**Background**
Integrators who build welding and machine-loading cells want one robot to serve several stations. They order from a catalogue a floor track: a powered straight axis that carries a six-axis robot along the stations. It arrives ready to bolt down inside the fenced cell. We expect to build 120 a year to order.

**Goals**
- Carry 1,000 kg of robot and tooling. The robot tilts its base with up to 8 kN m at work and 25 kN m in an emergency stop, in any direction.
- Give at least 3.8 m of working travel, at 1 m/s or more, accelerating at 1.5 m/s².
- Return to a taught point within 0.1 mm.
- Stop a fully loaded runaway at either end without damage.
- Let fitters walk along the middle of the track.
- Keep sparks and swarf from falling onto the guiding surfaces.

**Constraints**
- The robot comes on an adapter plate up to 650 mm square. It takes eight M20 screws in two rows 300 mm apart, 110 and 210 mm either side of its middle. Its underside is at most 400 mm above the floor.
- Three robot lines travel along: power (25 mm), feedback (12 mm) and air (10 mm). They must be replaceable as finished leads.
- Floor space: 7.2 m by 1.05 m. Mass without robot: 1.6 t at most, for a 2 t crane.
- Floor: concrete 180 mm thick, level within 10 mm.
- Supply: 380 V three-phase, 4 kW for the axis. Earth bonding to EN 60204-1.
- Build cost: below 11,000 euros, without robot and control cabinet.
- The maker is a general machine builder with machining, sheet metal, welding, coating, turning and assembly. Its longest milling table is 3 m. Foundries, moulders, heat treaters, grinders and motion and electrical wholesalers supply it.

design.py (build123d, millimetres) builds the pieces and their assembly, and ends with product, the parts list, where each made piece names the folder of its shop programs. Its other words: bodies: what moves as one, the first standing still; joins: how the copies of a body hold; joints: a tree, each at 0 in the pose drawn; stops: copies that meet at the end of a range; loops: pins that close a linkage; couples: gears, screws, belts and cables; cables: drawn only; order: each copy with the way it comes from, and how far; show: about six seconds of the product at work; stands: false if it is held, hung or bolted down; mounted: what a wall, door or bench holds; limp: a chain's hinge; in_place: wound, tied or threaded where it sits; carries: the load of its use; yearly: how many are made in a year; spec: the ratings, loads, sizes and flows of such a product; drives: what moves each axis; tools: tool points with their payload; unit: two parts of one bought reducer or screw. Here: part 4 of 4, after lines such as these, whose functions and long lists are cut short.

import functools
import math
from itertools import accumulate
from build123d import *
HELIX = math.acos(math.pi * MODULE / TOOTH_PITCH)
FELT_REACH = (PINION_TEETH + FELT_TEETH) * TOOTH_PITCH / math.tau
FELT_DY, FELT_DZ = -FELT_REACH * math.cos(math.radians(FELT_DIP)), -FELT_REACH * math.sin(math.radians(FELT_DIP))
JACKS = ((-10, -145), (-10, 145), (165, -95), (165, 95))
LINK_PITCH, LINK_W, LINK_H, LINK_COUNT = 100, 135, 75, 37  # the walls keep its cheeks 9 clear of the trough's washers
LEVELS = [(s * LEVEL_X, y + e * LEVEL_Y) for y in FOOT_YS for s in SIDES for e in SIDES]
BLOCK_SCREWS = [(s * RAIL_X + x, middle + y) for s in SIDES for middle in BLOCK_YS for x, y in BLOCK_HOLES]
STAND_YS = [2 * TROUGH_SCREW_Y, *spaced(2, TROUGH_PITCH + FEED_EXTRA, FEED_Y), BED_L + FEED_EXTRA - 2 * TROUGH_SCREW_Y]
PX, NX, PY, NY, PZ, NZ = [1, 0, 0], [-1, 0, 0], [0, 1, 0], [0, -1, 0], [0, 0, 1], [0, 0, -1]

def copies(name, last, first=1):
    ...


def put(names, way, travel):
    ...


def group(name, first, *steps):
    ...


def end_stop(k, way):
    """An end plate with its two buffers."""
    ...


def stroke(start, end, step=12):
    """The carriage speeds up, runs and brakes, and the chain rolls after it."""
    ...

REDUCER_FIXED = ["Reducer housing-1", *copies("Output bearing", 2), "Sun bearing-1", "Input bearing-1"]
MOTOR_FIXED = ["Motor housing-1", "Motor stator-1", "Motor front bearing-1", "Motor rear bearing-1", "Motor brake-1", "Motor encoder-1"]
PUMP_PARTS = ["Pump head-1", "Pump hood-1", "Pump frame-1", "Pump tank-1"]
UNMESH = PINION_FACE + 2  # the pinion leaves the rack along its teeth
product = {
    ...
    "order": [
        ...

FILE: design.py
        put("@deck", PZ, 300), put(copies("Block screw", len(BLOCK_SCREWS)), PZ, 80),
        group("wheels", ["Pinion-1"], put(["Felt axle-1", "Felt pinion-1"], [0, FELT_DY / FELT_REACH, FELT_DZ / FELT_REACH], 60)),
        group("drive", ["Hanger-1"],
              put([*REDUCER_FIXED, "Reducer output-1", "Reducer sun-1", "Reducer input-1"], NX, 120), put(copies("Reducer screw", 4), NX, 200),
              put([*MOTOR_FIXED, "Motor rotor-1"], PY, 150), put(copies("Motor screw", 4), PY, 60), put("Clamping screw-1", PZ, 90),
              put("Key-1", PY, 30), put("Pinion guard-1", PX, 80), put(copies("Guard screw", 2), PX, 80),
              put("@wheels", PX, 120),  # the axle is screwed in first, and the felt turns as the pinion slides into mesh
              put("End washer-1", PX, 40), put("Pinion screw-1", PX, 60),  # tightened to 100 N m, while the motor's brake holds the shaft
              put(copies("Hanger pin", 2), PZ, 40), put("Drive plate-1", PZ, 80), put(copies("Hanger screw", 4), PZ, 60), put(copies("Jack screw", len(JACKS)), PZ, 50)),
        {"put": ["@drive"], "path": [[-UNMESH, -UNMESH * math.tan(HELIX), 0], [0, -720, 0], [0, 0, 350]]},
        put(["Shim-1", "Shim-3"], NY, 60), put(["Shim-2", "Shim-4"], PY, 60), put(copies("Drive pin", 2), PZ, 60), put(copies("Drive screw", 4), PZ, 60),
        put(["Power plug-1", "Encoder plug-1"], PY, 1150), put("Hatch-1", PZ, 60), put(copies("Hatch screw", 2), PZ, 60),
        group("front switches", ["Switch bracket-1"], put(copies("Proximity switch", 2), NZ, 80),
              put(copies("Switch nut", 2), NZ, 50), put(copies("Switch nut", 6, 5), PZ, 60), put(copies("Sensor plug", 7, 6), PZ, 40)),
        put("@front switches", NY, 250), put(copies("Switch screw", 2), NY, 50),
        group("rear switches", ["Switch bracket-2"], put(copies("Proximity switch", 4, 3), NZ, 80),
              put(copies("Switch nut", 4, 3), NZ, 50), put(copies("Switch nut", 8, 7), PZ, 60), put(copies("Sensor plug", 9, 8), PZ, 40)),
        put("@rear switches", PY, 400), put(copies("Switch screw", 4, 3), PY, 50),
        put(copies("Striker", 2), PZ, 120), put(copies("Striker screw", 4), NY, 60), put(copies("Striker", 4, 3), PZ, 120), put(copies("Striker screw", 8, 5), PY, 60),
        end_stop(1, NY), put("@end 1", NY, 250), put(copies("End screw", 4), NY, 80),
        end_stop(2, PY), put("@end 2", PY, 250), put(copies("End screw", 8, 5), PY, 80),
        put(copies("Cover bracket", 10), PZ, 150), put(copies("Bracket screw", 10), NX, 50), put(copies("Bracket screw", 20, 11), PX, 50),
        put(copies("Rail cover", 8), PZ, 250), put(copies("Cover screw", 32), PZ, 50), put(copies("Skirt screw", 12), NX, 50), put(copies("Skirt screw", 24, 13), PX, 50),
        put("Oil filter-1", PZ, 80), put("Oil distributor-1", PZ, 80), put(copies("Distributor screw", 2), PZ, 60),
        put("Pump bracket-1", PZ, 100), put(copies("Pump foot screw", 2), PZ, 50), put(PUMP_PARTS, NX, 150), put(copies("Pump screw", 2), PX, 50), put("Sensor plug-10", PY, 40),
        group("tow arm", ["Tow bracket-1"], put(copies("Gusset", 2), NX, 120)),
        put("@tow arm", PZ, 200), put(copies("Tow screw", 4), PZ, 200), put("Cable clip-3", PZ, 60), put("Clip screw-8", PZ, 60), put("Cable bush-1", PZ, 220),
        put(copies("Earth tag", 2), PZ, 300), put(copies("Earth screw", 2), PZ, 300),
        group("box", ["Junction box-1", "Terminals-1"], put("Signal gland-1", NX, 40), put("Signal gland nut-1", PX, 20)),
        put("@box", PZ, 150), put(copies("Box washer", 4), PZ, 130), put(copies("Box screw", 4), PZ, 130), put("Earth tag-6", PZ, 130), put("Earth screw-3", PZ, 130),
        *[{"put": [piece], "path": [[0, 40, 0], [0, 0, 120]]} for piece in ("Robot power outlet-1", "Robot feedback outlet-1", "Air union-2")],
        put("Large socket nut-2", NY, 40), put("Socket nut-5", NY, 40), put("Union nut-2", NY, 40),
        put("Entry frame-1", PZ, 120), put(copies("Entry screw", 4), PY, 40),
        put(copies("Trough stand", len(STAND_YS)), PX, 300),
        group("left feed", ["Feed wall-1"], put(copies("Clinch nut", 3), NZ, 20)), put("@left feed", PZ, 200),
        group("right feed", ["Feed wall-2"], put(copies("Clinch nut", 6, 4), NZ, 20)), put("@right feed", PZ, 200),
        put(copies("Trough wall", 4), PX, 300), put(copies("Trough washer", 12), PZ, 200), put(copies("Trough bolt", 12), PZ, 200), put(copies("Trough nut", 12), NZ, 20),
        put("Socket bracket-1", PZ, 250), put(copies("Socket bracket screw", 2), PZ, 200),
        put("Earth tag-3", PZ, 200), put("Earth tag-5", PZ, 200), put("Earth stud-1", PZ, 200), put("Earth tag-4", NZ, 25), put("Earth nut-1", NZ, 25),
        put(["Encoder socket-1", "Power socket-1", "Signal socket-1", "Robot feedback socket-1", "Robot power socket-1", "Air union-1"], PY, 70),
        put("Large socket nut-1", NY, 40), put(copies("Socket nut", 4), NY, 40), put("Union nut-1", NY, 40),
        put("Chain fixed end-1", PZ, 250), put(copies("Fixed end screw", 4), PZ, 200), put("Chain moving end-1", PZ, 150), put(copies("Moving end screw", 4), PZ, 120),
        *[{"put": [link], "in_place": "opened"} for link in copies("Chain link", LINK_COUNT)],  # each link's cheeks spring over the pins of the last
        put("Box lid-1", PZ, 60), put(copies("Lid screw", 4), PZ, 40),
    ],
    "show": [*stroke(0, -3600), *stroke(-3600, 0)],
    # Anchors, set on site, hold the stands and draw the foot plates down onto the pads, which themselves only lie on the floor
    "mounted": copies("Floor pad", len(LEVELS)) + copies("Trough stand", len(STAND_YS)),
    "stands": False,
    "spec": {
        "grams": 1400000,
        "volts": 380, "watts": 4000,
    },
}
